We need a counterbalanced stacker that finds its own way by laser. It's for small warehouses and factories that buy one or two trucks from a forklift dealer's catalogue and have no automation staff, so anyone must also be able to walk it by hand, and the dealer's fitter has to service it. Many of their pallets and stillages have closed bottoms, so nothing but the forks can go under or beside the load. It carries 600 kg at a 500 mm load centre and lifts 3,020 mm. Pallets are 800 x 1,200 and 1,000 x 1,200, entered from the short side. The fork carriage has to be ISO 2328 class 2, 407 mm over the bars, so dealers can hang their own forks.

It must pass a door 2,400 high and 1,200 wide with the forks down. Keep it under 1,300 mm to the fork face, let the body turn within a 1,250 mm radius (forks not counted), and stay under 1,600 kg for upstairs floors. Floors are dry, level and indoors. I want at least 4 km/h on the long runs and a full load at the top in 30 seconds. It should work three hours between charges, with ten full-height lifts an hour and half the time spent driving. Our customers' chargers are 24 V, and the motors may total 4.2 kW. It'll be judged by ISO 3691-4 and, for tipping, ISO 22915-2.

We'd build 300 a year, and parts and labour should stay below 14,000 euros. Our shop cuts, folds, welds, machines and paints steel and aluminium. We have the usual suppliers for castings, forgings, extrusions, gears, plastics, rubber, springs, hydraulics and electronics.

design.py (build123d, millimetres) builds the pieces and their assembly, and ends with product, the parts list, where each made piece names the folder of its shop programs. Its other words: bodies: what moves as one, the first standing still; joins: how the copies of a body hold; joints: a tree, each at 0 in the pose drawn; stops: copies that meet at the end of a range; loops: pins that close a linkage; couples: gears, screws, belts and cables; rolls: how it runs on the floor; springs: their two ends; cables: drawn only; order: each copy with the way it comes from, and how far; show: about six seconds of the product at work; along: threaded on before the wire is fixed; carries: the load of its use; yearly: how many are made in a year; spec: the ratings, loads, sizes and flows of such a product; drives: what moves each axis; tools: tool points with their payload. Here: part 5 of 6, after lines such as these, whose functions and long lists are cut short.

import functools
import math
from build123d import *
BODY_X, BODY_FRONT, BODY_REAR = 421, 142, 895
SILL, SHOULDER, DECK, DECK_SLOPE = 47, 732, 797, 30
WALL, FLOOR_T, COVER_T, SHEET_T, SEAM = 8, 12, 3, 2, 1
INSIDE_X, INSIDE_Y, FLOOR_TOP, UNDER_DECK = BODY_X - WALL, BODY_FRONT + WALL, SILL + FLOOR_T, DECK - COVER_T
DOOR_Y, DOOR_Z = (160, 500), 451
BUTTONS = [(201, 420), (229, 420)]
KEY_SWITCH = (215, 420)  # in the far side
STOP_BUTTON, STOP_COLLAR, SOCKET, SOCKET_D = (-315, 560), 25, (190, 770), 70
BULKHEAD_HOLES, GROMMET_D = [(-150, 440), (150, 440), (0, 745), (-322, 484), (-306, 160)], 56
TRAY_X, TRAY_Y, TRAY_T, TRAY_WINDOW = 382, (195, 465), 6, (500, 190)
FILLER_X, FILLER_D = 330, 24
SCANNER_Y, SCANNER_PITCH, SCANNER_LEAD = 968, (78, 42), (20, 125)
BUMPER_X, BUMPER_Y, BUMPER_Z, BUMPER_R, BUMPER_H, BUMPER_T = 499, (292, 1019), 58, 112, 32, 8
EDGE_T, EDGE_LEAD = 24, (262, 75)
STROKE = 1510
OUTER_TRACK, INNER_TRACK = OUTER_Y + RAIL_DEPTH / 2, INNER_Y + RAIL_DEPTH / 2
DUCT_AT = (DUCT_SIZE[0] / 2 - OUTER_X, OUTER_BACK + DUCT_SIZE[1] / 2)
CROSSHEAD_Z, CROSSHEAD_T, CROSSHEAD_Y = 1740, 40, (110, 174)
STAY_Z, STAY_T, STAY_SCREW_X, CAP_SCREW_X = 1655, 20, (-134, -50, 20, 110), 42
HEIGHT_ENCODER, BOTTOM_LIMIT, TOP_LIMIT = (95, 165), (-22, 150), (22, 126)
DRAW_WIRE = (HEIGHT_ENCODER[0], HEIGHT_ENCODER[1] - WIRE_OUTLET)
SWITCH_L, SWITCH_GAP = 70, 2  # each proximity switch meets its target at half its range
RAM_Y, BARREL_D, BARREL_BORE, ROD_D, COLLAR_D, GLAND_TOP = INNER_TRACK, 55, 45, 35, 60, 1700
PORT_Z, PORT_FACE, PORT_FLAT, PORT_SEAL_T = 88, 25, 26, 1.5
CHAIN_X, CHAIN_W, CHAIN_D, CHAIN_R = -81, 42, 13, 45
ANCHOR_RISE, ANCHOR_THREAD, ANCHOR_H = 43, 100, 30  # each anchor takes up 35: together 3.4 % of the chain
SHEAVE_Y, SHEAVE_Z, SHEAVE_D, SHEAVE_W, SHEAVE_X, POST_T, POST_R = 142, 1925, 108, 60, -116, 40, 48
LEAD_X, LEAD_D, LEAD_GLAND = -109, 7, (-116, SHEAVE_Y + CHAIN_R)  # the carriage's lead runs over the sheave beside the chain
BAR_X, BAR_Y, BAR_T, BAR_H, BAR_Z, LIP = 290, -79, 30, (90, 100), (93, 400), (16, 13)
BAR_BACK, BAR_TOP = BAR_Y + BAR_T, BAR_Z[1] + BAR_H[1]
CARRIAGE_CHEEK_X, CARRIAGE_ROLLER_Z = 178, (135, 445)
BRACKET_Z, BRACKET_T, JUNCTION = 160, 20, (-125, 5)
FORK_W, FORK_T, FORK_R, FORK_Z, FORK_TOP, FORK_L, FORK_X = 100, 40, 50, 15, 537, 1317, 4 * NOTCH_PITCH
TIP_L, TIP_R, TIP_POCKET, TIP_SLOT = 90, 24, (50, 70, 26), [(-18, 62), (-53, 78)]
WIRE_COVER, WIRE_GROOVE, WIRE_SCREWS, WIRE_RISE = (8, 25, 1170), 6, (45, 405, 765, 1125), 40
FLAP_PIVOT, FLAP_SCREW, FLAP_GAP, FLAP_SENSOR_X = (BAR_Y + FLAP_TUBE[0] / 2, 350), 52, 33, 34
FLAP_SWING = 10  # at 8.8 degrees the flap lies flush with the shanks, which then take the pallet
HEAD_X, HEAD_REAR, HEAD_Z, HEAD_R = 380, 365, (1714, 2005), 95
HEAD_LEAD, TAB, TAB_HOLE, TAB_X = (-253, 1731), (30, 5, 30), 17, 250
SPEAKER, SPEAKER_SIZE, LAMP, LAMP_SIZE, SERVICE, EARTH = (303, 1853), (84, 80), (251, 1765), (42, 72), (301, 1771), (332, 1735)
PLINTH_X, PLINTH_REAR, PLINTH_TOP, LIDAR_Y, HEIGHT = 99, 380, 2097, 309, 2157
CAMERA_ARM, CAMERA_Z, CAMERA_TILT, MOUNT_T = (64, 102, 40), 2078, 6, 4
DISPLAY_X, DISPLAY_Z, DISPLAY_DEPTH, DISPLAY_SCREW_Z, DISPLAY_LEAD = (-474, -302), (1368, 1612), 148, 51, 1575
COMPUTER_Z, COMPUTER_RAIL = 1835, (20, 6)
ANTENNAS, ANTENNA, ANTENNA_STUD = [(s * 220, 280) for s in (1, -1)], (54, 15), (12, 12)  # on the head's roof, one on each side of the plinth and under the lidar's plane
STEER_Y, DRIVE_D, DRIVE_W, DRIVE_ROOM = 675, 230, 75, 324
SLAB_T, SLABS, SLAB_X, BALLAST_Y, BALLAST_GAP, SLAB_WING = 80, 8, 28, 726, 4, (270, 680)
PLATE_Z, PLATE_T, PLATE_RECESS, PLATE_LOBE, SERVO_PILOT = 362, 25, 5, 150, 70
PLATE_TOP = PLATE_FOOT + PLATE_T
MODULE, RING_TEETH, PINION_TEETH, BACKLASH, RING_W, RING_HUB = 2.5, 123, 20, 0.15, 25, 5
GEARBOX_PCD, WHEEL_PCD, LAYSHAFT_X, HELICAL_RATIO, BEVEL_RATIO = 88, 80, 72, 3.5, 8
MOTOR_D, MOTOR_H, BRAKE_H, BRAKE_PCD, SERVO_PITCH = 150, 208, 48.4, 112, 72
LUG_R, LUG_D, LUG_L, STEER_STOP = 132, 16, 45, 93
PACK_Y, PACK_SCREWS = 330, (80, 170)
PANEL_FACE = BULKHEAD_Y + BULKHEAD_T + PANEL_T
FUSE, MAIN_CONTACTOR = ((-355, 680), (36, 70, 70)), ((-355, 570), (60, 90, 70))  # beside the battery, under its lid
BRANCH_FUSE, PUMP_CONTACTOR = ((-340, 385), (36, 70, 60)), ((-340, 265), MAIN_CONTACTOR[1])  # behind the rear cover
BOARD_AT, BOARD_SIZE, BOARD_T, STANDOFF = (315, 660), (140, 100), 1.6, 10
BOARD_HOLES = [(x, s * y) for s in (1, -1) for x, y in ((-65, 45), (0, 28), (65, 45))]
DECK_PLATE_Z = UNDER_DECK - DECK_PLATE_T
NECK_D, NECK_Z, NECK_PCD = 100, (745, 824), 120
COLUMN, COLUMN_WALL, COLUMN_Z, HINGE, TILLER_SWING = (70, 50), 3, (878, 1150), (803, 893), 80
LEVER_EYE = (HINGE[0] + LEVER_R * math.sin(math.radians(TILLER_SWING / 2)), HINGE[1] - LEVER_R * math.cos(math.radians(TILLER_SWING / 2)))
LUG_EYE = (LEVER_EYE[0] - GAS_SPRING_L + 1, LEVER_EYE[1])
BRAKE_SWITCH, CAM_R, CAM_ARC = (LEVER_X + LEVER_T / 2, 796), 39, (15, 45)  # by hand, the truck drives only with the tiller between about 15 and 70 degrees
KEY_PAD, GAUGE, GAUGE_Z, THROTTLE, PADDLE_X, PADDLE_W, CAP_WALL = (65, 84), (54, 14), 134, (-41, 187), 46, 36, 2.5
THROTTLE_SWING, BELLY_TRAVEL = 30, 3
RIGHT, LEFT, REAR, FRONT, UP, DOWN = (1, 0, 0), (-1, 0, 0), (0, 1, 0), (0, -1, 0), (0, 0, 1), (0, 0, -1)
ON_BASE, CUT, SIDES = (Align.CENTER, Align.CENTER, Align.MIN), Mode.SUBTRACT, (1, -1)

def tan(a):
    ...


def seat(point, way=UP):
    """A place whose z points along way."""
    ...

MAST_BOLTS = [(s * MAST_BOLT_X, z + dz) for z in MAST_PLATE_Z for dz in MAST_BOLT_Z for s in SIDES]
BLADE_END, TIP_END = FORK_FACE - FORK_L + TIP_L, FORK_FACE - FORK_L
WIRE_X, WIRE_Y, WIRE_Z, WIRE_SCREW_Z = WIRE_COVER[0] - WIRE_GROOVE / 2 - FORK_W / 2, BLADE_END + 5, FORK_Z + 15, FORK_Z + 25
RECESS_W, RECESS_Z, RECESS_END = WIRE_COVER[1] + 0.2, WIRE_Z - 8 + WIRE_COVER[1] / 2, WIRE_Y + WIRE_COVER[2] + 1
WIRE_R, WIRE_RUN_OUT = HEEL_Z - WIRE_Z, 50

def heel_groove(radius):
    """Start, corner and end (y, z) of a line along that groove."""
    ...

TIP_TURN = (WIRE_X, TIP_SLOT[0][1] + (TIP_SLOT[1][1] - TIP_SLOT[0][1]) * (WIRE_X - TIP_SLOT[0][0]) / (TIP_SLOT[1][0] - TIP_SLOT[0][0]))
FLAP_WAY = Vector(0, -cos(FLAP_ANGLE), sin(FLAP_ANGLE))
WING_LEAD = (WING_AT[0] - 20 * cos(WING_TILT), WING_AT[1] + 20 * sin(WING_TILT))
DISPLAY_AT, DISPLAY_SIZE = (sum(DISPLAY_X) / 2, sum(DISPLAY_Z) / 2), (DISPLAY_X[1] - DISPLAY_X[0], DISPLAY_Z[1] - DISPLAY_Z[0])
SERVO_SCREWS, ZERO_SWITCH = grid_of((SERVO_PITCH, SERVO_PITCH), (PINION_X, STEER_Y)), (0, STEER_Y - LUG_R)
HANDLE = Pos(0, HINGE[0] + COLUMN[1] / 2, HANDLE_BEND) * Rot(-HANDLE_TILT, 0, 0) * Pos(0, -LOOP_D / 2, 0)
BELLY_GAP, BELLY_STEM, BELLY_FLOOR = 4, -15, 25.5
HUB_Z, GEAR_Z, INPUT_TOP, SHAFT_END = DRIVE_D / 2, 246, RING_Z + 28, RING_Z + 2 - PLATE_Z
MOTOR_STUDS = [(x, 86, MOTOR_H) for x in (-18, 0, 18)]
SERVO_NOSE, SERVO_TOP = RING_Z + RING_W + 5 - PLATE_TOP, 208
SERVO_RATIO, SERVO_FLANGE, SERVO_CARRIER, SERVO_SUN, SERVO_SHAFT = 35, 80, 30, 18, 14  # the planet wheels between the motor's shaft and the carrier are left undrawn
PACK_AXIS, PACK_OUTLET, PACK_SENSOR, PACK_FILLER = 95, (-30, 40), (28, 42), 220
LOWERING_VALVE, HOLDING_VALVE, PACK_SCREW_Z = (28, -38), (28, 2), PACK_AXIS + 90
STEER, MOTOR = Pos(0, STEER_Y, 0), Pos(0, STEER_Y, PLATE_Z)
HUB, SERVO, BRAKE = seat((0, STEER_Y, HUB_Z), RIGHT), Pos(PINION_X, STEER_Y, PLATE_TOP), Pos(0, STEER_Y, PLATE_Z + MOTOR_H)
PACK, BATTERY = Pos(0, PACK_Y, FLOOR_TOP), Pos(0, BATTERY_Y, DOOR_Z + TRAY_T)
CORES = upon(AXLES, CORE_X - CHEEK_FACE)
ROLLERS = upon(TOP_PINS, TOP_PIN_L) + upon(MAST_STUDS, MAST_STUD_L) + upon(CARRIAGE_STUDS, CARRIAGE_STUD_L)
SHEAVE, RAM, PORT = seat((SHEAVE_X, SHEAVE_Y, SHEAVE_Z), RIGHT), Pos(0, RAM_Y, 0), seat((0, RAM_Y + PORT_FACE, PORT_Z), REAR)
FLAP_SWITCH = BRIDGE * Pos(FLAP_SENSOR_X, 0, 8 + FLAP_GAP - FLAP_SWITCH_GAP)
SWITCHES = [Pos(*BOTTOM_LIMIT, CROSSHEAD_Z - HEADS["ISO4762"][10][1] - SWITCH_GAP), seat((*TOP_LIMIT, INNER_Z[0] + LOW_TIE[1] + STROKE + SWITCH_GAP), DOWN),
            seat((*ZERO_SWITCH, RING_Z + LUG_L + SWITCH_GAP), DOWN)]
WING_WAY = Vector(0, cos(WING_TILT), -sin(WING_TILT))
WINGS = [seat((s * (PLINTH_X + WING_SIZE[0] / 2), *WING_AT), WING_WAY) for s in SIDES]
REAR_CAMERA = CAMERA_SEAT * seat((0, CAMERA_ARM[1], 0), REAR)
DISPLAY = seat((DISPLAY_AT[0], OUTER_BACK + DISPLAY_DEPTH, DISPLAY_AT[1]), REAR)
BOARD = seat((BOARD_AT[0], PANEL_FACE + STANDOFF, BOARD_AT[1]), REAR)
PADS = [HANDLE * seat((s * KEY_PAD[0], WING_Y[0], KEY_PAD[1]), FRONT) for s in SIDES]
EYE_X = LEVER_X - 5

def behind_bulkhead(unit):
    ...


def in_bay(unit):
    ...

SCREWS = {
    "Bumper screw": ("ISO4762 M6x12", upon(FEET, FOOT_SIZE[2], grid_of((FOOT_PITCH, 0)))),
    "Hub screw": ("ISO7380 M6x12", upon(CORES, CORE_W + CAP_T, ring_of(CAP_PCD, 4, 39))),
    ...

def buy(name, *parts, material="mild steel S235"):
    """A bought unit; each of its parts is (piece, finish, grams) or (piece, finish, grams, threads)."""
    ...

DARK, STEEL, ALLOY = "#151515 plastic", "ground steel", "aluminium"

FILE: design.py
buy("LED charge gauge 24 V, CAN", ("Charge gauge", DARK, 9), material="PC")


def each(name, *numbers):
    """Copies by their numbers; a set of screws without numbers is all of it."""
    return [f"{name}-{n}" for n in numbers or range(1, len(SCREWS[name][1]) + 1)]


def first(names):
    return [f"{name.strip()}-1" for name in names.split(",")]


def way_of(place):
    return [round(v, 4) for v in Plane(place).z_dir]


def point_of(place, *local):
    return [round(v, 3) for v in (place * Pos(*local)).position] if local else [round(v, 3) for v in place.position]


ON_PINS = ("Roller ring", "Thrust plug", "Thrust screw")
bodies = {
    "frame": ["Floor-1"],
    "inner mast": first("Near inner rail, Far inner rail, Top bar, Low tie, Crosshead, Sheave post, Sheave pin, Sheave inner ring, Sheave washer, Sheave screw, Piston rod, Piston, Piston seal, O-ring, Seal plate, Piston screw, Rod screw, Target screw")
    + first("Wire anchor, Wire nut") + each("Track strip", 1, 2, 3, 4) + each("Mast stud", 1, 2) + [c for name in ON_PINS for c in each(name, 3, 4)],
    "sheave": first("Sheave, Sheave outer ring"),
    "carriage": first("Upper bar, Lower bar, Anchor bracket, Junction box, Backrest frame, Backrest rail, Flap pin, Flap bridge, Flap spring, Flap screw, Flap nut, Flap switch")
    + [c for name in ("Carriage cheek", "Carriage web", "Fork", "Fork tip", "Tip sensor", "Wire cover", "Backrest leg", "Flap keeper") for c in each(name, 1, 2)]
    + [c for name in ("Carriage stud", "Fork hook", "Backrest bar") for c in each(name, 1, 2, 3, 4)] + [c for name in ON_PINS for c in each(name, 5, 6, 7, 8)]
    + ["Chain anchor-2", "Anchor nut-2", "Lock nut-2", "Jam nut-2", "Split pin-2", "Switch nut-3"] + [c for name in ("Junction screw", "Keeper screw", "Tip screw", "Wire screw", "Fork lock", "Backrest screw") for c in each(name)],
    "flap": first("Pallet flap, Flap tube") + each("Flap bush", 1, 2),
    **{f"roller {n}": [f"Roller-{n}"] for n in range(1, 9)},
    **{f"{side} wheel": [f"Wheel core-{n}", f"Load tyre-{n}", f"Hub cap-{n}", *each("Bearing outer ring", 2 * n - 1, 2 * n), *each("Hub screw", *range(4 * n - 3, 4 * n + 1))] for n, side in ((1, "near"), (2, "far"))},
    "drive unit": first("Slewing inner ring, Ring gear, Steering stop, Gearbox case, Traction motor case, Traction stator, Brake body, Brake plate, Motor encoder")
    + [c for name in ("Gear screw", "Gearbox screw", "Motor screw", "Brake screw") for c in each(name)],
    "drive wheel": first("Gearbox output, Drive wheel") + each("Wheel nut", 1, 2, 3, 4, 5),
    "layshaft": ["Gearbox layshaft-1"],
    "rotor": first("Gearbox input, Traction rotor, Brake disc, Encoder hub") + each("Key", 1, 2, 3),
    "pinion": first("Steering shaft, Pinion, Pinion washer, Pinion screw") + ["Key-4"],
    "steering rotor": ["Steering rotor-1"],
    "turret": first("Spindle, Magnet ring, Turret base, Stop pin, Upright stop, Low stop, Spring lug, Brake switch, Turret cover, Hinge pin, Shoulder screw") + ["Circlip-3", "Bearing spacer-3"]
    + each("Bearing inner ring", 5, 6) + each("Hinge cheek", 1, 2) + each("Hinge circlip", 1, 2) + each("Switch screw") + each("Turret screw"),
    "tiller": first("Column, Hinge boss, Spring lever, Handle plate, Near loop, Far loop, Front shell, Rear shell, Switch module, Charge gauge") + ["Shoulder screw-2"]
    + [c for name in ("Hinge bush", "Handle rib", "Key pad") for c in each(name, 1, 2)] + each("Shell screw", 1, 2, 3, 4) + each("Module screw") + each("Pad screw"),
    "throttle": ["Throttle shaft-1", "Paddle-1", "Paddle-2"],
    "belly button": first("Belly stem, Belly button"),
    "spring tube": ["Gas spring tube-1"],
    "spring rod": ["Gas spring rod-1"],
}


def hinge(name, on, moves, at, axis, **more):
    return {"name": name, "type": "hinge", "on": on, "moves": moves, "at": list(at), "axis": list(axis), **more}


ROLLER_ON = ["frame"] * 2 + ["inner mast"] * 2 + ["carriage"] * 4
ROLLER_RAILS = ["Track strip-1", "Track strip-3", "Near rail-1", "Far rail-1"] + ["Near inner rail-1", "Far inner rail-1"] * 2
joints = [
    {"name": "lift", "type": "slide", "on": "frame", "moves": "inner mast", "at": [0, RAM_Y, GLAND_TOP], "axis": UP, "range": [0, STROKE]},
    {"name": "carriage", "type": "slide", "on": "inner mast", "moves": "carriage", "at": [0, INNER_TRACK, sum(CARRIAGE_ROLLER_Z) / 2], "axis": UP, "range": [0, STROKE]},
    hinge("sheave", "inner mast", "sheave", point_of(SHEAVE), RIGHT),
    *[hinge(f"roller {n}", on, f"roller {n}", point_of(place), RIGHT) for n, (on, place) in enumerate(zip(ROLLER_ON, ROLLERS), 1)],
    hinge("flap", "carriage", "flap", (0, *FLAP_PIVOT), RIGHT, range=[0, FLAP_SWING]),
    hinge("near wheel", "frame", "near wheel", point_of(CORES[0]), RIGHT),
    hinge("far wheel", "frame", "far wheel", point_of(CORES[1]), RIGHT),
    hinge("steering", "frame", "drive unit", point_of(MOTOR), UP, range=[-STEER_STOP, STEER_STOP]),
    hinge("pinion", "frame", "pinion", point_of(SERVO), UP),
    hinge("steering rotor", "frame", "steering rotor", point_of(SERVO, 0, 0, SERVO_FLANGE), UP),
    hinge("traction", "drive unit", "drive wheel", point_of(HUB), RIGHT),
    hinge("layshaft", "drive unit", "layshaft", (LAYSHAFT_X, STEER_Y, GEAR_Z), UP),
    hinge("rotor", "drive unit", "rotor", point_of(MOTOR), UP),
    hinge("tiller swivel", "frame", "turret", (0, STEER_Y, NECK_Z[1]), UP, range=[-90, 90], holds_by="hand"),
    hinge("tiller hinge", "turret", "tiller", (0, *HINGE), LEFT, range=[0, TILLER_SWING], holds_by="hand"),
    hinge("throttle", "tiller", "throttle", point_of(HANDLE, 0, *THROTTLE), RIGHT, range=[-THROTTLE_SWING, THROTTLE_SWING], holds_by=["Throttle shaft-1", "Switch module-1"]),
    {"name": "belly button", "type": "slide", "on": "tiller", "moves": "belly button", "at": point_of(HANDLE, 0, BELLY_STEM, 190), "axis": way_of(HANDLE), "range": [-BELLY_TRAVEL, 0],
     "holds_by": ["Belly stem-1", "Switch module-1"]},
    hinge("spring eye", "turret", "spring tube", (EYE_X, *LUG_EYE), RIGHT),
    {"name": "gas spring", "type": "slide", "on": "spring tube", "moves": "spring rod", "at": [EYE_X, *LEVER_EYE], "axis": REAR, "range": [-39, 1]},
]
couples = [
    {"follows": "carriage", "drive": "lift", "ratio": 1, "cable": True},
    {"follows": "sheave", "drive": "lift", "ratio": -math.degrees(1 / CHAIN_R), "cable": True},  # the chain turns it by friction
    *[{"follows": f"roller {n}", "drive": "lift" if n < 5 else "carriage", "friction": True, "between": [f"Roller-{n}", rail]} for n, rail in enumerate(ROLLER_RAILS, 1)],
    {"follows": "pinion", "drive": "steering", "ratio": -RING_TEETH / PINION_TEETH, "between": ["Pinion-1", "Ring gear-1"]},
    {"follows": "steering rotor", "drive": "pinion", "ratio": SERVO_RATIO, "unit": True, "between": ["Steering rotor-1", "Steering shaft-1"]},
    {"follows": "layshaft", "drive": "traction", "ratio": BEVEL_RATIO, "unit": True, "between": ["Gearbox layshaft-1", "Gearbox output-1"]},
    {"follows": "rotor", "drive": "layshaft", "ratio": -HELICAL_RATIO, "unit": True, "between": ["Gearbox input-1", "Gearbox layshaft-1"]},
]

# Welds are MAG fillets, dressed flush where the mast lies against the chassis; on the thin sheet of the head and the display box they are TIG.
WELDS = {
    "Floor-1": "Near side-1, Far side-1, Front wall-1, Bulkhead-1, Rib-1, Rib-2, Drive bearer-1, Drive bearer-2",
    "Front wall-1": "Near side-1, Far side-1, Rib-1, Rib-2, Wheel cheek-1, Wheel cheek-2, Guard foot-1, Guard foot-2, Lid ledge-1",
    "Near side-1": "Far side-1, Bulkhead-1, Tray ledge-1, Cover stile-1, Cover stile-3, Step plate-1, Step skirt-1",
    "Far side-1": "Bulkhead-1, Tray ledge-2, Cover stile-2, Cover stile-4, Step plate-1, Step skirt-1",
    "Bulkhead-1": "Lid ledge-2, Drive bearer-1, Drive bearer-2, Deck ledge-1, Deck ledge-2", "Step plate-1": "Step skirt-1",
    "Wheel cheek-1": "Stub axle-1, Wheel guard-1, Guard foot-1", "Wheel cheek-2": "Stub axle-2, Wheel guard-2, Guard foot-2",
    "Bumper-1": "Side arm-1, Side arm-2, Corner arm-1, Corner arm-2",
    "Bumper foot-1": "Side arm-1", "Bumper foot-2": "Corner arm-1", "Bumper foot-3": "Side arm-2", "Bumper foot-4": "Corner arm-2",
    "Near rail-1": "Mast foot-1, Mast plate-1, Mast plate-2, Yoke-1, Mast ear-1",
    "Far rail-1": "Mast foot-1, Mast plate-1, Mast plate-2, Yoke-1, Mast ear-2, Cable duct-1, Display plate-1",
    "Mast plate-1": "Mast bolt-1, Mast bolt-2, Mast bolt-3, Mast bolt-4", "Mast plate-2": "Mast bolt-5, Mast bolt-6, Mast bolt-7, Mast bolt-8",
    "Mast foot-1": "Mast plate-1", "Cross plate-1": "Mast ear-1, Mast ear-2",
    "Cylinder barrel-1": "Cylinder foot-1, Cylinder collar-1",
    "Near inner rail-1": "Track strip-1, Track strip-2, Top bar-1, Low tie-1, Crosshead-1, Mast stud-1",
    "Far inner rail-1": "Track strip-3, Track strip-4, Top bar-1, Low tie-1, Crosshead-1, Mast stud-2",
    "Sheave post-1": "Crosshead-1, Sheave pin-1",
    "Upper bar-1": "Carriage cheek-1, Carriage cheek-2, Carriage web-1, Carriage web-2",
    "Lower bar-1": "Carriage cheek-1, Carriage cheek-2, Carriage web-1, Carriage web-2, Anchor bracket-1",
    "Carriage cheek-1": "Carriage stud-1, Carriage stud-3", "Carriage cheek-2": "Carriage stud-2, Carriage stud-4, Anchor bracket-1",
    "Flap bridge-1": "Carriage web-1, Carriage web-2", "Pallet flap-1": "Flap tube-1",
    "Fork-1": "Fork hook-1, Fork hook-2, Fork tip-1", "Fork-2": "Fork hook-3, Fork hook-4, Fork tip-2",
    "Backrest frame-1": "Backrest rail-1, Backrest leg-1, Backrest leg-2, Backrest bar-1, Backrest bar-2, Backrest bar-3, Backrest bar-4",
    "Backrest rail-1": "Backrest leg-1, Backrest leg-2, Backrest bar-1, Backrest bar-2, Backrest bar-3, Backrest bar-4",
    "Head shell-1": "Head front-1, Head floor-1, Plinth-1, Cover tab-3, Cover tab-4", "Head floor-1": "Head front-1, Cover tab-1, Cover tab-2",
    "Head front-1": "Computer rail-1, Computer rail-2",
    "Plinth-1": "Camera arm-1, Camera arm-2, Camera wing-1, Camera wing-2", "Camera plate-1": "Camera arm-1, Camera arm-2",
    "Display box-1": "Cover tab-5, Cover tab-6, Cover tab-7, Cover tab-8",
    "Turret base-1": "Spindle-1, Stop pin-1, Hinge cheek-1, Hinge cheek-2, Low stop-1, Spring lug-1", "Upright stop-1": "Hinge cheek-1, Hinge cheek-2",
    "Column-1": "Hinge boss-1, Spring lever-1, Handle plate-1, Handle rib-1, Handle rib-2", "Handle plate-1": "Near loop-1, Far loop-1, Handle rib-1, Handle rib-2",
}
BEARING_SHAFTS = ["Stub axle-1"] * 2 + ["Stub axle-2"] * 2 + ["Spindle-1"] * 2
BEARING_BORES = ["Wheel core-1"] * 2 + ["Wheel core-2"] * 2 + ["Swivel housing-1"] * 2
ROLLER_SHAFTS = each("Mast stud", 1, 2) + each("Carriage stud", 1, 2, 3, 4)
joins = [
    *[[a, b.strip(), "weld"] for a, others in WELDS.items() for b in others.split(",")],
    *[[f"Bearing inner ring-{n}", shaft, "press"] for n, shaft in enumerate(BEARING_SHAFTS, 1)],
    *[[f"Bearing outer ring-{n}", bore, "press"] for n, bore in enumerate(BEARING_BORES, 1)],
    *[[f"Roller ring-{n}", shaft, "press"] for n, shaft in enumerate(ROLLER_SHAFTS, 3)],
    *[[f"{a}-{n}", b.format(n), "press"] for a, b in (("Load tyre", "Wheel core-{}"), ("Bearer dowel", "Drive bearer-{}"), ("Hinge bush", "Hinge boss-1"), ("Flap bush", "Flap tube-1")) for n in (1, 2)],
    *[[f"Steering stop-{n}", holder, "press"] for n, holder in enumerate(("Ring gear-1", "Drive plate-1", "Drive plate-1"), 1)],
    ["Sheave inner ring-1", "Sheave pin-1", "press"], ["Sheave outer ring-1", "Sheave-1", "press"],
    ["Wiper-1", "Gland-1", "press"], ["Magnet ring-1", "Spindle-1", "glue"], ["Safety edge-1", "Bumper-1", "glue"], ["Data plate-1", "Near side-1", "glue"],
    ["Encoder hub-1", "Traction rotor-1", "press"],  # the hub's own collar clamps it
    ["Paddle-1", "Throttle shaft-1", "glue"], ["Paddle-2", "Throttle shaft-1", "glue"], ["Belly button-1", "Belly stem-1", "glue"], ["Charge gauge-1", "Front shell-1", "glue"],
    *[[f"Grommet-{n + 1}", "Bulkhead-1", "snap"] for n in range(len(BULKHEAD_HOLES))], *[[f"Sheet grommet-{n}", "Plinth-1", "snap"] for n in (1, 2, 3)], ["Sheet grommet-4", "Display box-1", "snap"],
    ["Head grommet-1", "Cross plate-1", "snap"], ["Duct grommet-1", "Cable duct-1", "snap"], ["Scanner grommet-1", "Near side-1", "snap"], ["Edge grommet-1", "Near side-1", "snap"],
    *[[f"Circlip-{n}", shaft, "snap"] for n, shaft in enumerate(each("Stub axle", 1, 2) + ["Spindle-1"], 1)],
    *[[f"Hinge circlip-{n}", "Hinge pin-1", "snap"] for n in (1, 2)],
]


# ---------------------------------------------------------------- Order of assembly
def put(names, way=None, travel=120, **more):
    names = [n.strip() for n in names.split(",")] if isinstance(names, str) else names
    return {"put": names, **({"from": [round(v, 4) for v in way], "travel": travel} if way else {}), **more}


def drive(name, *numbers, travel=None):
    """Steps that put a set of screws in, each along its own axis."""
    size, places = SCREWS[name]
    ways = {}
    for n in numbers or range(1, len(places) + 1):
        ways.setdefault(tuple(way_of(places[n - 1])), []).append(f"{name}-{n}")
    travel = travel or int(size.split("x")[1]) + 25
    return [put(names, way, travel) for way, names in ways.items()]


def group(name, steps, way=None, travel=200, **more):
    return [{"group": name, "steps": steps}, put([f"@{name}"], way, travel, **more)]


def bearing(n, way, travel=100):
    return put([f"Bearing inner ring-{n}", f"Bearing outer ring-{n}"], way, travel)


def roller(n, way, travel=60):
    return put([f"Roller ring-{n}", f"Roller-{n}"], way, travel)


def stud_roller(n, way):
    return [roller(n, way), put(f"Thrust plug-{n}", way, 40), *drive("Thrust screw", n, travel=130 if n < 5 else 50)]


def against(way):
    return [-v for v in way]


OUTWARD, MAST_FIXINGS, PAST_LEDGE = {1: RIGHT, 2: LEFT}, range(1, len(MAST_BOLTS) + 1), [[0, 35, 0], [0, 0, 300]]
HANDLE_UP, HANDLE_BACK = way_of(HANDLE), way_of(HANDLE * seat((0, 0, 0), REAR))
chassis = [
    put("Floor-1"), put("Front wall-1", FRONT), put("Rib-1, Rib-2", UP, 800), put("Bulkhead-1", UP, 800), put("Near side-1", RIGHT, 500), put("Far side-1", LEFT, 500),
    put("Drive bearer-1, Drive bearer-2", UP, 800), put("Deck ledge-1, Deck ledge-2", REAR), put("Tray ledge-1, Tray ledge-2", UP, 400), put("Lid ledge-1, Lid ledge-2", UP), put(each("Cover stile", 1, 2, 3, 4), UP, 500),
    *[step for n, way in OUTWARD.items() for step in group(f"cheek {n}", [put(f"Wheel cheek-{n}"), put(f"Stub axle-{n}", way), put(f"Wheel guard-{n}", way)], FRONT, 300)],
    put("Guard foot-1", RIGHT, 150), put("Guard foot-2", LEFT, 150), *group("step", [put("Step plate-1"), put("Step skirt-1", DOWN)], REAR, 300),
]
running_gear = [
    *[step for n, way in OUTWARD.items() for step in (
        *group(f"load wheel {n}", [put(f"Wheel core-{n}"), put(f"Load tyre-{n}", way), bearing(2 * n - 1, against(way)), put(f"Bearing spacer-{n}", way), bearing(2 * n, way)], way),
        put(f"Circlip-{n}", way, 60), put(f"Hub cap-{n}", way, 60))], *drive("Hub screw"),
    put("Ballast block-1, Ballast block-2", DOWN), *drive("Block screw"), put("Scanner-1", DOWN), *drive("Scanner screw"),
    *group("bumper", [put("Bumper-1"), put("Side arm-1, Side arm-2, Corner arm-1, Corner arm-2", UP), put(each("Bumper foot", 1, 2, 3, 4), UP)], REAR, 800), *drive("Bumper screw"), put("Safety edge-1", REAR, 800),
]
drive_unit = [
    put("Drive plate-1"), put(each("Steering stop", 2, 3), UP, 60), put("Slewing outer ring-1, Slewing inner ring-1", DOWN), *drive("Slewing screw"),
    *group("ring gear", [put("Ring gear-1"), put("Steering stop-1", UP, 60)], DOWN), *drive("Gear screw"),
    *group("gearbox", [put(first("Gearbox case, Gearbox input, Gearbox layshaft, Gearbox output")), put("Drive wheel-1", LEFT), put(each("Wheel nut", 1, 2, 3, 4, 5), LEFT, 70)], DOWN), *drive("Gearbox screw", travel=110),
    *group("motor", [put(first("Traction motor case, Traction stator, Traction rotor")), put("Key-1, Key-2", REAR, 110)], UP), *drive("Motor screw", travel=230),
    put(first("Brake body, Brake plate, Brake disc"), UP), put("Key-3", REAR, 110), put("Motor encoder-1, Encoder hub-1", UP), *drive("Brake screw"),
    *group("servo", [put(first("Steering gearbox, Steering motor, Steering stator, Steering rotor, Steering shaft")), put("Key-4", RIGHT, 60), put("Pinion-1", DOWN), put("Pinion washer-1", DOWN), *drive("Pinion screw")], UP, 300), *drive("Servo screw"),
    put("Proximity switch-3", UP), put("Switch nut-4", UP),
]
cylinder = [
    put("Cylinder barrel-1"), put("Cylinder foot-1", DOWN), put("Cylinder collar-1", UP), put("Port seal-1", REAR, 20), put("Burst valve-1", REAR, 40),
    *group("piston", [put("Piston-1"), put("O-ring-1", UP, 30), put("Piston rod-1", UP), put("Piston seal-1", DOWN, 30), put("Seal plate-1", DOWN, 30), *drive("Piston screw")], UP, 1700),
    *group("gland", [put("Gland-1"), put("Wiper-1", UP, 30)], UP, 150), put("Breather-1", FRONT, 20),
]
carriage = [
    put("Upper bar-1"), put("Carriage web-1, Carriage web-2", DOWN), put("Lower bar-1", DOWN), put("Flap bridge-1", REAR),
    *[step for n, way in OUTWARD.items() for step in group(f"carriage cheek {n}", [put(f"Carriage cheek-{n}"), put(each("Carriage stud", n, n + 2), way)], REAR)], put("Anchor bracket-1", REAR, 200),
    *[step for n in (5, 6, 7, 8) for step in stud_roller(n, OUTWARD[2 - n % 2])],
    *group("front anchor", [put("Chain anchor-2"), put("Lock nut-2", DOWN)], UP, 110), put("Anchor nut-2", DOWN, 80), put("Jam nut-2", DOWN, 80), put("Split pin-2", REAR, 30),
    put("Junction box-1", UP, 80), *drive("Junction screw"),
    put("Flap switch-1", against(FLAP_WAY)), put("Switch nut-3", against(FLAP_WAY)),
]
inner_mast = [
    *group("near inner rail", [put("Near inner rail-1"), put("Mast stud-1", RIGHT), put("Track strip-1, Track strip-2", RIGHT)]), put("Low tie-1", REAR), put("Crosshead-1", REAR, 200),
    *group("far inner rail", [put("Far inner rail-1"), put("Mast stud-2", LEFT), put("Track strip-3, Track strip-4", LEFT)], LEFT), put("Top bar-1", UP),
    *group("post", [put("Sheave post-1"), put("Sheave pin-1", RIGHT)], REAR),
    *group("sheave", [put("Sheave-1"), put("Sheave inner ring-1, Sheave outer ring-1", RIGHT)], RIGHT, 100), put("Sheave washer-1", RIGHT, 40), *drive("Sheave screw"), *drive("Target screw"),
    put("Wire anchor-1", DOWN, 70), put("Wire nut-1", UP, 30), *[step for n, way in OUTWARD.items() for step in stud_roller(n + 2, way)], *group("carriage", carriage, DOWN, 600),
]
stay = [put("Stay-1"), *group("rear anchor", [put("Chain anchor-1"), put("Lock nut-1", DOWN)], UP, 110), put("Anchor nut-1", DOWN, 60), put("Jam nut-1", DOWN, 60), put("Split pin-1", REAR, 30),
        put("Proximity switch-1, Proximity switch-2", UP), put("Switch nut-1, Switch nut-2", UP), put("Lead gland-1", UP, 40), put("Height encoder-1", UP), *drive("Encoder screw")]
mast = [
    put("Mast foot-1"), put("Near rail-1", RIGHT), put("Far rail-1", LEFT), put("Mast plate-1, Mast plate-2", REAR), put("Yoke-1", REAR), put("Mast ear-1", RIGHT), put("Cross plate-1", REAR), put("Mast ear-2", LEFT),
    put("Cable duct-1", REAR), put("Display plate-1", LEFT), put(each("Mast bolt", *MAST_FIXINGS), REAR, 40),
    *group("cylinder", cylinder, path=[[0, 0, 14], [0, -200, 0]]), *group("inner mast", inner_mast, UP, 2100), *drive("Rod screw"),
    *[step for n, way in OUTWARD.items() for step in (*group(f"top roller {n}", [roller(n, None), put(f"Thrust plug-{n}", against(way), 40)], UP, 120), put(f"Top pin-{n}", way))],
    *drive("Pin screw"), *drive("Thrust screw", 1, 2, travel=90),
    *group("stay", stay, path=[[0, 0, -140], [0, 300, 0]]), *drive("Stay screw"), put("Stay cap-1", FRONT), *drive("Cap screw"),
]
head = [
    put("Head shell-1"), put("Head floor-1", DOWN), put("Head front-1", FRONT), put("Computer rail-1, Computer rail-2", REAR, 200), put(each("Cover tab", 1, 2, 3, 4), REAR),
    *group("plinth", [put("Plinth-1"), put("Camera arm-1, Camera arm-2", REAR), put("Camera plate-1", REAR), put("Camera wing-1", RIGHT), put("Camera wing-2", LEFT)], UP),
    *[put(f"Sheet grommet-{n}", way, 12) for n, way in enumerate((RIGHT, LEFT, REAR), 1)], put("Lidar-1", UP), *drive("Lidar screw", travel=140), put("Rear camera-1", way_of(REAR_CAMERA)), *drive("Camera screw"), put("Side camera-1, Side camera-2", WING_WAY), *drive("Wing screw"),
    put("Speaker-1, Lamp-1, Service socket-1", RIGHT), put("Lamp-2", LEFT), *drive("Speaker screw"), *drive("Lamp screw"), put("Socket nut-1", LEFT, 50), *drive("Earth screw"), put("Earth nut-1", LEFT, 30),
    put("Antenna-1, Antenna-2", UP, 40), put("Antenna nut-1, Antenna nut-2", DOWN, 30), put("Computer-1", REAR, 200), *drive("Computer screw"),
]


def fork(n):
    return [put(f"Fork-{n}"), put(each("Fork hook", 2 * n - 1, 2 * n), REAR), put(f"Fork tip-{n}", FRONT), put(f"Tip sensor-{n}", DOWN), *drive("Tip screw", 2 * n - 1, 2 * n),
            put(f"Wire cover-{n}", LEFT), *drive("Wire screw", *range(4 * n - 3, 4 * n + 1))]


backrest = [put("Backrest frame-1"), put("Backrest rail-1", FRONT), put(each("Backrest bar", 1, 2, 3, 4), FRONT), put("Backrest leg-1, Backrest leg-2", FRONT)]
load_side = [
    put("Flap spring-1", FLAP_WAY), *group("flap", [put("Pallet flap-1"), put("Flap tube-1", REAR), put("Flap bush-1", RIGHT, 30), put("Flap bush-2", LEFT, 30)], FLAP_WAY), put("Flap pin-1", path=[[170, 0, 0], [0, -100, 0]]),
    put("Flap keeper-1, Flap keeper-2", FRONT, 40), *drive("Keeper screw"), *drive("Flap screw"), put("Flap nut-1", path=[list(FLAP_WAY * -32), [0, 0, 350]]),
    *[step for n, way in OUTWARD.items() for step in group(f"fork {n}", fork(n), way, 300)], *drive("Fork lock"), *group("backrest", backrest, FRONT), *drive("Backrest screw"),
]
tiller = [
    put("Column-1"), put("Hinge boss-1", RIGHT), put("Spring lever-1", DOWN),
    *group("handle frame", [put("Handle plate-1"), put("Near loop-1, Far loop-1", against(HANDLE_BACK))], REAR), put("Handle rib-1, Handle rib-2", FRONT),
    put("Hinge bush-1", RIGHT, 40), put("Hinge bush-2", LEFT, 40), put(first("Switch module, Throttle shaft, Belly stem"), against(HANDLE_BACK)), put("Rear shell-1", HANDLE_BACK), *drive("Module screw"),
    *group("front shell", [put("Front shell-1"), put("Key pad-1, Key pad-2, Charge gauge-1", against(HANDLE_BACK), 40), *drive("Pad screw")], against(HANDLE_BACK)),
    put(each("Shell screw", 1, 2, 3, 4), HANDLE_BACK, 90), put("Paddle-1", RIGHT, 50), put("Paddle-2", LEFT, 50), put("Belly button-1", HANDLE_UP, 50),
    put("Gas spring tube-1, Gas spring rod-1", DOWN, 40), put("Shoulder screw-2", LEFT, 60),
]
turret = [
    put("Turret base-1"), put("Spindle-1, Stop pin-1", DOWN), put("Spring lug-1, Low stop-1", UP), put("Hinge cheek-1, Hinge cheek-2", UP), put("Upright stop-1", UP), put("Brake switch-1", UP), *drive("Switch screw"),
    *group("tiller", tiller, path=[[0, 0, 24], [0, 300, 0]]), put("Hinge pin-1", RIGHT), put("Hinge circlip-1", RIGHT, 20), put("Hinge circlip-2", LEFT, 20), put("Shoulder screw-1", LEFT, 60),
    put("Turret cover-1", path=[[0, 0, 110], [0, -250, 0]]), *drive("Turret screw", travel=80),
]
deck = [
    put("Deck plate-1"), *group("swivel", [put("Swivel housing-1"), bearing(5, DOWN), put("Bearing spacer-3", UP), bearing(6, UP)], DOWN), *drive("Housing screw"), put("Charging socket-1, Socket cap-1", DOWN), *drive("Socket screw"),
    *group("turret", turret, UP), put("Circlip-3", DOWN, 50), put("Magnet ring-1", DOWN, 50), put("Swivel reader-1", DOWN, 50), *drive("Reader screw"),
]
order = [
    *chassis, *running_gear,
    put("Button bezel-1", RIGHT, 20), *drive("Bezel screw"), put("Push button-1, Push button-2", RIGHT, 60), put("Button nut-1, Button nut-2", path=[[-75, 0, 0], [0, 0, 500]]),
    put("Key switch-1", LEFT, 60), put("Button nut-3", path=[[75, 0, 0], [0, 0, 500]]), put(each("Grommet", 1, 2, 3, 4, 5), FRONT, 40), put("Scanner grommet-1", REAR, 20), put("Edge grommet-1", RIGHT, 20),
    put("Branch fuse-1, Contactor-2", REAR), *drive("Contactor screw", *range(9, 17), travel=90),
    put("Bearer dowel-1, Bearer dowel-2, Pillar stud-1, Pillar stud-2", UP), *group("drive", drive_unit, UP, 850), *drive("Bearer screw"),
    *group("power panel", [put("Power panel-1"), put("Traction inverter-1, Steering drive-1", REAR), *drive("Unit screw", *range(1, 9))], path=PAST_LEDGE),
    *group("control panel", [put("Control panel-1"), put("Converter-1, Safety relay-1", REAR), *drive("Unit screw", *range(9, 17)), put(each("Standoff", *range(1, len(BOARD_HOLES) + 1)), REAR, 30), put("Vehicle board-1", REAR), *drive("Board screw")], path=PAST_LEDGE),
    *drive("Panel screw"), put("Pillar-1, Pillar-2", UP, 350),
    put(each("Tie rod", 1, 2, 3, 4), UP, 800), *[put(each("Ballast slab", 2 * k + 1, 2 * k + 2), UP, 800) for k in range(SLABS)], put(each("Tie washer", 1, 2, 3, 4), UP), put(each("Tie nut", 1, 2, 3, 4), UP),
    *group("mast", mast + load_side, FRONT, 400), put(each("Mast washer", *MAST_FIXINGS), REAR, 40), put(each("Mast nut", *MAST_FIXINGS), REAR, 40), put("Power pack-1", UP, 800), *drive("Pack screw"),
    *group("deck", deck, UP, 200), *drive("Deck screw"),
    *group("head", head, REAR, 200), *drive("Head bolt"), put("Head grommet-1", REAR, 40), put("Duct grommet-1", LEFT, 20), put("Head cover-1", path=[[0, 3, 0], [0, 0, -300]]), *drive("Head screw"),
    *group("display", [put("Display box-1"), put(each("Cover tab", 5, 6, 7, 8), FRONT), put("Sheet grommet-4", RIGHT, 12), put("Screen-1", REAR), *drive("Screen screw", travel=180)], REAR), *drive("Display screw"),
    put("Battery tray-1", UP, 400), *drive("Tray screw"), put("Side panel-1", RIGHT), put("Side panel-2", LEFT), *drive("Door screw", travel=400), put("Oil filler-1", UP, 400),
    put("Main fuse-1, Contactor-1", path=[[0, -60, 0], [120, 0, 0], [0, 0, 400]]), *drive("Contactor screw", *range(1, 9)), put("Battery-1", UP, 400), *drive("Battery screw", travel=400), put("Battery plug-1, Charge plug-1", UP),
    put("Deck strip-1", path=[[0, 0, 6], [0, -90, 0], [0, 0, 200]]), *drive("Strip screw"), put("Stop body-1, Stop head-1", UP),
    *[put(name, path=[[0, 0, -drop], [0, 100, 0], [-300, 0, 0]]) for name, drop in (("Stop nut-1", 32), ("Stop contacts-1", 14))],
    put("Hood-1", path=[[0, 0, 2], [0, 300, 0]]), put(each("Hood washer", 1, 2, 3, 4), UP, 20), *drive("Hood screw"), put("Rear cover-1", REAR, 400), *drive("Cover screw"), put("Battery lid-1", path=[[0, 0, 20], [0, 38, 0], [0, 0, 400]]), *drive("Lid screw"),
    put("Service cover-1", LEFT, 40), *drive("Service screw"), put("Data plate-1", RIGHT, 40),
]


# ---------------------------------------------------------------- Cables
def cable(d, *legs, finish="black rubber"):
    """A cable by its corners, which it rounds. Each leg is (body, corners), (body, corners, radius), or corners on the frame; it hangs free between legs."""
    through = []
    for leg in legs:
        body, corners, radius = (*(leg if isinstance(leg[0], str) else ("frame", leg)), 3.2 * d)[:3]
        points = [Vector(*c) for c in corners]
        ways = [(b - a).normalized() for a, b in zip(points, points[1:])]
        stations = [(points[0], ways[0])]
        for corner, before, after in zip(points[1:], ways, ways[1:]):
            reach = radius * tan(before.get_angle(after) / 2)
            stations += [(corner - before * reach, before), (corner + after * reach, after)]
        for point, way in [*stations, (points[-1], ways[-1])]:
            if not through or (point - Vector(*through[-1][1])).length > 0.5:
                through.append([body, [round(v, 2) for v in point], [round(v, 4) for v in way]])
    return {"d": d, "finish": finish, "through": through}


def over_sheave(x, *low):
    """The legs over the sheave and down to the carriage."""
    front, back = SHEAVE_Y - CHAIN_R, SHEAVE_Y + CHAIN_R
    return ("inner mast", [(x, back, SHEAVE_Z - 5), (x, back, SHEAVE_Z + CHAIN_R), (x, front, SHEAVE_Z + CHAIN_R), (x, front, SHEAVE_Z - 5)], CHAIN_R), ("carriage", [(x, front, low[0][2] + 40), *low])


# The vehicle board's plugs, on the board: two rows of five, and one between them. No two have the same housing.
PLUGS = dict(zip(("supply", "can", "stop", "tiller", "mast", "main", "pump", "brake", "valve", "head"), [(x, y) for y in (-40, 40) for x in (-48, -24, 0, 24, 48)]), pressure=(56, 16))


def from_plug(name, y, z, shift=0):
    """Out of a plug of the board to the depth y, and along the panel to the height z."""
    x, _, high = point_of(BOARD, *PLUGS[name], 0)
    return [(x + shift, PANEL_FACE + STANDOFF + BOARD_T, high), (x + shift, y, high), (x + shift, y, z)]


def to_duct(lane, start):
    """From the electrics down the bulkhead and through it, under the battery's tray and up the duct."""
    top, (x, z) = [752, 745, 762, 762, 754, 768][lane], [(-160, 430), (-148, 428), (-138, 432), (-163, 442), (-152, 440), (-142, 442)][lane]
    duct_x, duct_y = DUCT_AT[0] + [-8, 8, -8, 8, 0, -8][lane], [158, 158, 173, 173, 165, 147][lane]
    y, drop = start[-1][1], -40 - 10 * lane
    return [*start[:-1], (start[-1][0], y, top), (drop, y, top), (drop, y, z), (x, y, z), (x, 420, z), (duct_x, 300, z), (duct_x, duct_y + 16, z), (duct_x, duct_y + 16, 775), (duct_x, duct_y, 815), (duct_x, duct_y, 1690 + 6 * lane)]


def to_bay(start, x, z, *end):
    """From the electrics through the bulkhead into the pump's bay."""
    y, high = start[-1][1:]
    return [*start, (x, y, high), (x, y, z), (x, 400, z), *end]


def onto_pack(place, high):
    """Down onto a coil or sensor whose top lies so high over the pump's axis."""
    return [point_of(PACK, *place, PACK_AXIS + z) for z in (high + 56, high)]


def to_motor(x, start, end):
    """To the steering axis, and in a slack loop to the drive unit."""
    return [*start, (x, start[-1][1], start[-1][2]), (x, STEER_Y - 10, start[-1][2])], ("drive unit", end)

def tip_lead(side, *rest):
    """Under the wire cover, in the groove round the heel, and behind the lower bar to its plug in the junction box."""
    x, (x0, y0), under = side * FORK_X, TIP_SLOT[0], BAR_Z[0] - 9
    lane, heel = x + WIRE_X, heel_groove(WIRE_R)
    end_y, end_z = heel[-1]
    return cable(3, ("carriage", [(x - 8, TIP_END + 54, WIRE_Z), (x + x0, TIP_END + y0, WIRE_Z), (lane, TIP_END + TIP_TURN[1], WIRE_Z), (lane, RECESS_END, WIRE_Z)]),
                 ("carriage", [(lane, y, z) for y, z in heel], WIRE_R),
                 ("carriage", [(lane, end_y, end_z), (lane, end_y + (under - end_z) / tan(WIRE_RISE), under), (lane, BAR_BACK + 12, under), (rest[0][0], BAR_BACK + 12, under), *rest]))


def in_head(d, x, *end):
    """From the top of the computer."""
    return cable(d, [(x, 250, COMPUTER_Z + 58), *end])


RED, SAFE, TOP_END, PUMP_Z = "red rubber", "yellow rubber", 728, FLOOR_TOP + PACK_AXIS
CHAIN_END, ELBOW, HOSE_R = ANCHOR_RISE + ANCHOR_H, (0, 185, 140), 93
FLAP_SWITCH_TAIL = FLAP_SWITCH * Pos(0, 0, -SWITCH_L)
# Rails:
#   Battery, 24 V, its own 400 A fuse, a plug that isolates it, 300 A main fuse, 50 mm2: through the main contactor (300 A) to the traction inverter (200 A peak) and the branch fuses.
#     Lifting at rated travel takes 233 A. While the pump runs the inverter is held to 100 A, so the rail never carries more than 280 A.
#   Pump, 150 A fuse, 25 mm2: through the pump contactor to the pump motor (130 A).
#   Steering, 40 A fuse, 10 mm2: the steering drive (20 A rated, 50 A peak).
#   Control, 24 V, 15 A fuse, 2.5 mm2: the converter (10 A), which feeds the vehicle board (4 A with all coils and the safety relay), the head (3 A) and the key inputs of both drives (1.5 A).
#     Each drive charges its capacitors from its key input, and the main contactor closes only when both report that done.
#   Charging, 24 V 80 A, 16 mm2: from the socket to the battery's charge port, which has its own 100 A fuse and is dead until a charger closes the pilot contact; the main contactor then stays open.
# Traction motor: inverter. Its safety encoder: one output to the inverter, and two independent channels on a lead of their own to the safety relay.
# Steering motor, its encoder and the zero switch: steering drive. Both drives, the battery's BMS and the charge gauge hang on the board's CAN.
# Main contactor, pump contactor, brake and lowering valve: four low-side outputs of the vehicle board, whose plus comes through the safety relay. The brake's and the valve's outputs are read back.
# Holding valve, 0.75 A, in series with the lowering valve: both poles on safe outputs of the safety relay, by a lead of its own. It opens only while the board's LOWER line asks for it.
# Stop button (2 NC), safety edge, scanner (2 OSSD), key switch, reset button, the tiller's brake switch, both contactors' mirror contacts, and the board's HEARTBEAT and LOWER lines: safety relay.
#   It stops in two channels: it drops the safe torque off inputs of both drives, and takes the plus off all five coils, so the drives lose their supply, the brake closes and both valves shut.
#   It stops too when HEARTBEAT has not changed for 50 ms; the board holds that line still when an output does not read back as commanded.
#   It does not start again while a mirror contact shows a welded contactor. Stop button and safety edge need the reset button; after the scanner it starts by itself when the field has been free for 2 s.
#   Key at automatic: it chooses the scanner's field by the measured speed alone, on two complementary outputs; the board has no say. Up to 0.3 m/s it is the docking field of 0.2 m, for a laden stop of 0.06 m;
#     above that, the travel field of 0.9 m, for 0.55 m. Encoder channels that disagree, or an open select line, stop the truck.
#   Key at manual: the scanner is muted, and the brake switch is the dead man's switch.
#   Forks first no scanner looks ahead, and the laden drive wheel brakes with only 0.65 m/s2. The inverter ramps that way with 0.5 m/s2, and the relay stops the truck
#     above 0.3 m/s at automatic (a laden stop of 0.10 m) and above 0.6 m/s at manual (0.34 m).
# Power button, latching: the converter's enable input.
# Tiller module, brake switch and swivel reader; height encoder, limit switches, flap and tip sensors; the power pack's pressure sensor: vehicle board.
# Lidar, cameras, speaker, lamps, screen, service socket and both WLAN antennas: computer in the head, which has its 24 V from the converter and its CAN from the board.
# Leads of 9 and 13 mm, the steering drive's and the converter's supply, and the charging leads have one core each; all others carry their own return.
cables = [
    # The leaf chain BL488, 89 kN, is drawn as three strands
    *[cable(CHAIN_D, [(x, SHEAVE_Y + CHAIN_R, STAY_Z + STAY_T + CHAIN_END + rise) for rise in (0, 13)], *over_sheave(x, (x, SHEAVE_Y - CHAIN_R, BRACKET_Z + BRACKET_T + CHAIN_END)), finish="#3c3c3c paint")
      for x in (CHAIN_X - CHAIN_D, CHAIN_X, CHAIN_X + CHAIN_D)],
    # Pressure hose EN 857 1SC DN8, 215 bar, least radius 85, with a steel elbow at the cylinder; and the filler's hose
    cable(14, ("frame", [point_of(PACK, *PACK_OUTLET, PACK_AXIS + 76), point_of(PACK, *PACK_OUTLET, PACK_AXIS + 126 + HOSE_R), (*ELBOW[:2], PUMP_Z + 126 + HOSE_R), ELBOW], HOSE_R),
          [ELBOW, (*ELBOW[:2], PORT_Z), point_of(PORT, 0, 0, PORT_SEAL_T + 26)]),
    cable(22, [(PACK_FILLER, PACK_Y, PUMP_Z + 102), (PACK_FILLER, PACK_Y, 300), (FILLER_X, PACK_Y, 390), (FILLER_X, PACK_Y, DOOR_Z + TRAY_T - 30)]),
    # The draw-wire; with the mast down it is still 13 out, so that its buffer never meets the encoder
    cable(1, [(*DRAW_WIRE, STAY_Z + STAY_T + 52), (*DRAW_WIRE, STAY_Z + STAY_T + 55)], ("inner mast", [(*DRAW_WIRE, CROSSHEAD_Z - 3), (*DRAW_WIRE, CROSSHEAD_Z)]), finish="steel"),
    # Power: battery, main fuse, main contactor, inverter, and back
    cable(13, [(-240, 445, 765), (-355, 445, 765), (-355, 445, 723)], finish=RED),
    cable(13, [(-355, 465, 637), (-355, 465, 623)], finish=RED),
    cable(13, [(-335, 445, 517), (-335, 445, 475), (-335, 550, 475), (-335, 550, 572)], finish=RED),
    cable(13, [(-240, 400, 765), (-308, 400, 765), (-308, 400, 490), (-308, 550, 490), (-308, 550, 572)]),
    # Branch fuses, pump contactor and pump; steering drive
    cable(13, [(-349, 550, 572), (-349, 550, 428)], finish=RED),
    cable(9, [(-345, 540, 342), (-345, 540, 318)], finish=RED),
    cable(9, [(-322, 545, 212), (-322, 545, 168), (-322, 450, 168), (-135, 450, PUMP_Z), (-135, PACK_Y + 68, PUMP_Z)], finish=RED),
    cable(9, [(-290, 545, 572), (-290, 545, PUMP_Z), (-290, 432, PUMP_Z), (-210, 432, PUMP_Z), (-210, PACK_Y + 68, PUMP_Z)]),
    cable(6, [(-330, 530, 428), (-330, 530, 450), (-270, 530, 450), (-270, 530, 530), (-160, 530, 530), (-160, 530, 582)], finish=RED),
    cable(6, [(-275, 560, 572), (-275, 560, 545), (-145, 560, 545), (-145, 560, 582)]),
    *[cable(9, *to_motor(x, [(stud_x, PANEL_FACE + 68, 690), (stud_x, 614 + x / 2, 690)], [(x, STEER_Y + y, PLATE_Z + z + 30), (x, STEER_Y + y, PLATE_Z + z)]), finish="orange rubber")
      for stud_x, (x, y, z) in zip((-230, -248, -266), MOTOR_STUDS)],
    cable(8, [(-165, PANEL_FACE + 68, 630), (-165, STEER_Y, 630), (-165, STEER_Y, PLATE_TOP + SERVO_TOP)], finish="orange rubber"),
    # Charging, with the pilot between its two leads
    *[cable(d, [(SOCKET[0] + 14 * s, SOCKET[1], DECK_PLATE_Z - 44), (SOCKET[0] + 14 * s, SOCKET[1], 712), (SOCKET[0] + 14 * s, 610 - 8 * s, 712), (60 + 5 * s, 610 - 8 * s, 712),
                (8 + 7 * s, 560, 735), (8 + 7 * s, 455, 735)], finish=finish) for d, s, finish in ((8, 1, RED), (4, 0, "black rubber"), (8, -1, "black rubber"))],
    # Converter, and the drives' key inputs
    cable(5, [(-344, 485, 723), (-344, 485, 745), (-10, 485, 745), (-10, 535, 745), (-10, 535, 560), (135, 535, 560), (135, 535, 597)], finish=RED),
    cable(5, [(-255, 554, 572), (-255, 554, 555), (142, 554, 555), (142, 554, 597)]),
    *[cable(4, [(x, y, 723), (x, y, z), (to_x, y, z), (to_x, y, end)]) for x, y, z, to_x, end in ((142, 526, 772, -280, TOP_END), (136, 532, 766, -135, 718))],
    # Control
    cable(5, [*from_plug("supply", 548, 745), (135, 548, 745), (135, 548, 723)]),
    cable(7, [*from_plug("stop", 556, 745), (205, 556, 745), (205, 556, 718)]),
    cable(5, [*from_plug("can", 566, 765), (-250, 566, 765), (-250, 566, TOP_END)]),
    cable(5, [(-230, 545, TOP_END), (-230, 545, 750), (-150, 545, 750), (-150, 545, 718)]),
    cable(4, [(-160, 440, 757), (-120, 440, 757), (-120, 475, 757), (-10, 475, 757), (-10, 552, 757), (-162, 552, 757), (-162, 552, 718)]),  # the battery's CAN
    cable(4, [*from_plug("main", 578, 500), (-322, 578, 500), (-322, 400, 500), (MAIN_CONTACTOR[0][0], 400, MAIN_CONTACTOR[0][1]), point_of(in_bay(MAIN_CONTACTOR), 0, 0, 78)]),
    cable(4, [*from_plug("pump", 594, 492), (-300, 594, 492), (PUMP_CONTACTOR[0][0], 605, 440), (PUMP_CONTACTOR[0][0], 605, PUMP_CONTACTOR[0][1]), point_of(behind_bulkhead(PUMP_CONTACTOR), 0, 0, 78)]),
    cable(4, to_bay(from_plug("valve", 559, 529), 160, 440, *onto_pack(LOWERING_VALVE, 130))),
    cable(4, to_bay(from_plug("pressure", 552, 522), 150, 440, *onto_pack(PACK_SENSOR, 110))),
    *[cable(4, [(x, deep, top), (x, deep, top - 30), (lane, deep, 500), (lane, deep, 428), (lane, 400, 428), (side, 400, z), (side, y, z), (BODY_X + SHEET_T - 34, y, z)])
      for (x, deep, top, lane, side), (y, z) in zip(((128, 546, 597, 146, 364), (190, 570, 602, 154, 372)), BUTTONS)],
    cable(4, *to_motor(30, [*from_plug("brake", 595, 580), (110, 595, 580), (110, 595, 675)], [(30, STEER_Y + 82, 622), (27, STEER_Y + 58, 606)])),
    cable(5, *to_motor(-30, [(-340, 545, TOP_END), (-340, 545, 748), (-290, 595, 748), (-200, 595, 675)], [(0, STEER_Y + 12, 660), (0, STEER_Y + 12, PLATE_Z + MOTOR_H + BRAKE_H + 26)])),
    cable(4, [point_of(SWITCHES[2], 0, 0, -SWITCH_L), (*ZERO_SWITCH, 530), (-135, 535, 530), (-135, 535, 582)]),
    cable(6, [*from_plug("tiller", 575, 735), (100, 575, 735), (70, STEER_Y, 700), (0, STEER_Y, 700), (0, STEER_Y, 722)],
          ("turret", [(0, STEER_Y, 760), (0, STEER_Y, 856), (-4, 745, 856)]), ("tiller", [(-4, 787, 885), (-4, 787, 1120), point_of(HANDLE, 0, -25, 40), point_of(HANDLE, 0, -25, 150)])),
    cable(3, [*from_plug("tiller", 570, 725, 3), (60, 570, 725), (60, 635, 737), (17, 635, 737)]),
    cable(3, [*from_plug("tiller", 582, 735, -4), (104, 582, 735), (74, STEER_Y - 5, 700), (0, STEER_Y - 5, 700), (0, STEER_Y - 5, 722)],
          ("turret", [(0, STEER_Y - 5, 760), (0, STEER_Y - 5, 848), (14, STEER_Y + 12, 845), (BRAKE_SWITCH[0], STEER_Y + 60, 843), (BRAKE_SWITCH[0], BRAKE_SWITCH[1] - 16, 843)])),
    *[cable(3, ("tiller", [point_of(pad, 0, 0, -8), point_of(pad, 0, 0, -22), point_of(HANDLE, s * 10, -26, KEY_PAD[1]), point_of(HANDLE, s * 10, -26, 150)])) for s, pad in zip(SIDES, PADS)],
    cable(3, ("tiller", [point_of(HANDLE, 0, -65, GAUGE_Z), point_of(HANDLE, 0, -40, GAUGE_Z), point_of(HANDLE, 0, -40, 150)])),
    # Safety: the encoder's two channels, holding valve, stop button, scanner, safety edge, key switch, and the safe torque off of both drives
    cable(5, *to_motor(42, [(216, 574, 718), (216, 574, 740), (216, 608, 740), (216, 608, 684)], [(12, STEER_Y + 12, 660), (12, STEER_Y + 12, PLATE_Z + MOTOR_H + BRAKE_H + 26)]), finish=SAFE),
    cable(4, to_bay([(186, 528, 602), (186, 528, 520)], 140, 440, *onto_pack(HOLDING_VALVE, 130)), finish=SAFE),
    cable(6, [(*STOP_BUTTON, DECK - 47), (*STOP_BUTTON, 738)], [(-260, 585, 750), (193, 585, 750), (193, 540, 750), (193, 540, 718)], finish=SAFE),
    cable(6, [(SCANNER_LEAD[0], SCANNER_Y - 33, SCANNER_LEAD[1]), (SCANNER_LEAD[0], 864, SCANNER_LEAD[1]), (SCANNER_LEAD[0], 864, 712), (140, 790, 712), (140, 650, 712), (140, 650, 545), (200, 552, 545), (200, 552, 602)], finish=SAFE),
    cable(4, [(BUMPER_X + EDGE_T / 2, BUMPER_Y[0], BUMPER_Z), (BUMPER_X + EDGE_T / 2, EDGE_LEAD[0], BUMPER_Z), (450, *EDGE_LEAD), (380, *EDGE_LEAD), (380, 430, 300), (340, 430, 429), (162, 430, 429),
              (162, 566, 429), (212, 566, 560), (212, 566, 602)]),
    cable(5, [(34 - BODY_X, *KEY_SWITCH), (-365, *KEY_SWITCH), (-365, 440, 420), (-168, 440, 436), (-168, 586, 436), (205, 586, 470), (205, 574, 575), (205, 574, 602)], finish=SAFE),
    *[cable(4, [(x, y, 718), (x, y, z), (to_x, y, z), (to_x, y, end)], finish=SAFE) for x, y, z, to_x, end in ((214, 560, 776, -285, TOP_END), (184, 562, 757, -135, 718))],
    # Mast; the carriage's lead ends in a slack bight, which follows the chain as it wears and is taken up
    cable(8, [*to_duct(0, [(128, 540, 723), (128, 540, 760)])[:-1], (DUCT_AT[0] - 8, 158, 1670), (HEAD_LEAD[0] - 3, 165, HEAD_LEAD[1]), (HEAD_LEAD[0] - 3, 255, HEAD_LEAD[1]), (-60, 255, HEAD_LEAD[1]), (-60, 255, COMPUTER_Z - 58)]),
    cable(4, [*to_duct(5, from_plug("head", 578, 772))[:-1], (DUCT_AT[0] - 8, 147, 1680), (HEAD_LEAD[0], 160, HEAD_LEAD[1] + 6.5), (HEAD_LEAD[0], 265, HEAD_LEAD[1] + 6.5), (-50, 265, HEAD_LEAD[1] + 6.5), (-50, 265, COMPUTER_Z - 58)]),
    cable(LEAD_D, [*to_duct(1, from_plug("mast", 550, 760))[:-1], (DUCT_AT[0] + 8, 158, 1632), (*LEAD_GLAND, 1632), (*LEAD_GLAND, 1735)],
          *over_sheave(LEAD_X, *[(LEAD_X, y, z) for y, z in ((SHEAVE_Y - CHAIN_R, 190), (51, 190), (51, 265), (JUNCTION[1], 265), (JUNCTION[1], BRACKET_Z + BRACKET_T + 30))])),
    cable(4, [*to_duct(2, from_plug("mast", 558, 760, 3)), (-130, 165, 1702), (HEIGHT_ENCODER[0] - 30, 180, 1702)]),
    cable(4, [*to_duct(3, from_plug("mast", 564, 760, -3))[:-1], (DUCT_AT[0] + 8, 173, 1642), (-130, 150, 1642), (*BOTTOM_LIMIT, 1642), point_of(SWITCHES[0], 0, 0, -SWITCH_L)]),
    cable(3, [*to_duct(4, from_plug("mast", 570, 760, 6))[:-1], (DUCT_AT[0], 165, 1734), (-130, 135, 1734), (*TOP_LIMIT, 1734), point_of(SWITCHES[1], 0, 0, -SWITCH_L)]),
    tip_lead(1, (-30, BAR_BACK + 12, 192), (-70, 0, 192), (JUNCTION[0] + 25, 0, 192)),
    tip_lead(-1, (-40, BAR_BACK + 12, 200), (-70, -8, 200), (JUNCTION[0] + 25, -8, 200)),
    cable(3, ("carriage", [point_of(FLAP_SWITCH_TAIL), point_of(FLAP_SWITCH_TAIL, 0, 0, -16), (-60, 10, 204), (JUNCTION[0] + 25, 10, 204)])),
    # Head
    in_head(5, 0, (0, 250, 1930), (0, LIDAR_Y, 1970), (0, LIDAR_Y, PLINTH_TOP)),
    in_head(5, 12, (12, 250, 1930), (12, 320, 1970), (0, 320, CAMERA_Z + 3), point_of(REAR_CAMERA)),
    *[in_head(4, s * 26, (s * 26, 250, 1930), (s * 26, 315, 1970), (s * 26, 315, 2030), (s * 26, *WING_LEAD), point_of(wing, 0, 0, -20), point_of(wing, 0, 0, MOUNT_T)) for s, wing in zip(SIDES, WINGS)],
    *[in_head(3, s * 84, (s * 84, 250, 1945), (x, y, 1945), (x, y, HEAD_Z[1] - ANTENNA_STUD[1])) for s, (x, y) in zip(SIDES, ANTENNAS)],  # coaxial
    in_head(4, 60, (60, 250, 1920), (260, SPEAKER[0], 1920), (300, *SPEAKER), (HEAD_X - 32, *SPEAKER)),
    *[cable(4, [(s * 40, LAMP[0], COMPUTER_Z - 58), (s * 40, LAMP[0], 1755), (s * 300, *LAMP), (s * (HEAD_X - 10), *LAMP)]) for s in SIDES],
    cable(3, [(85, 272, COMPUTER_Z - 58), (85, 272, EARTH[1]), (330, *EARTH), (HEAD_X - 10, *EARTH)], finish="green rubber"),  # bonds the computer to the head
    cable(5, [(70, 262, COMPUTER_Z - 58), (70, 262, 1750), (290, *SERVICE), (HEAD_X - 24, *SERVICE)]),
    cable(5, [(-75, 245, COMPUTER_Z - 58), (-75, 245, HEAD_LEAD[1]), (HEAD_LEAD[0] + 5, 245, HEAD_LEAD[1]), (HEAD_LEAD[0] + 5, 150, HEAD_LEAD[1]), (-272, 146, 1660), (-272, DUCT_AT[1], DISPLAY_LEAD), (DISPLAY_AT[0], DUCT_AT[1], DISPLAY_LEAD), point_of(DISPLAY, 0, -50, -50), point_of(DISPLAY, 0, -50, -28)]),
]


product = {
    "name": "Laser-guided counterbalanced stacker, 600 kg",
    "yearly": 300,
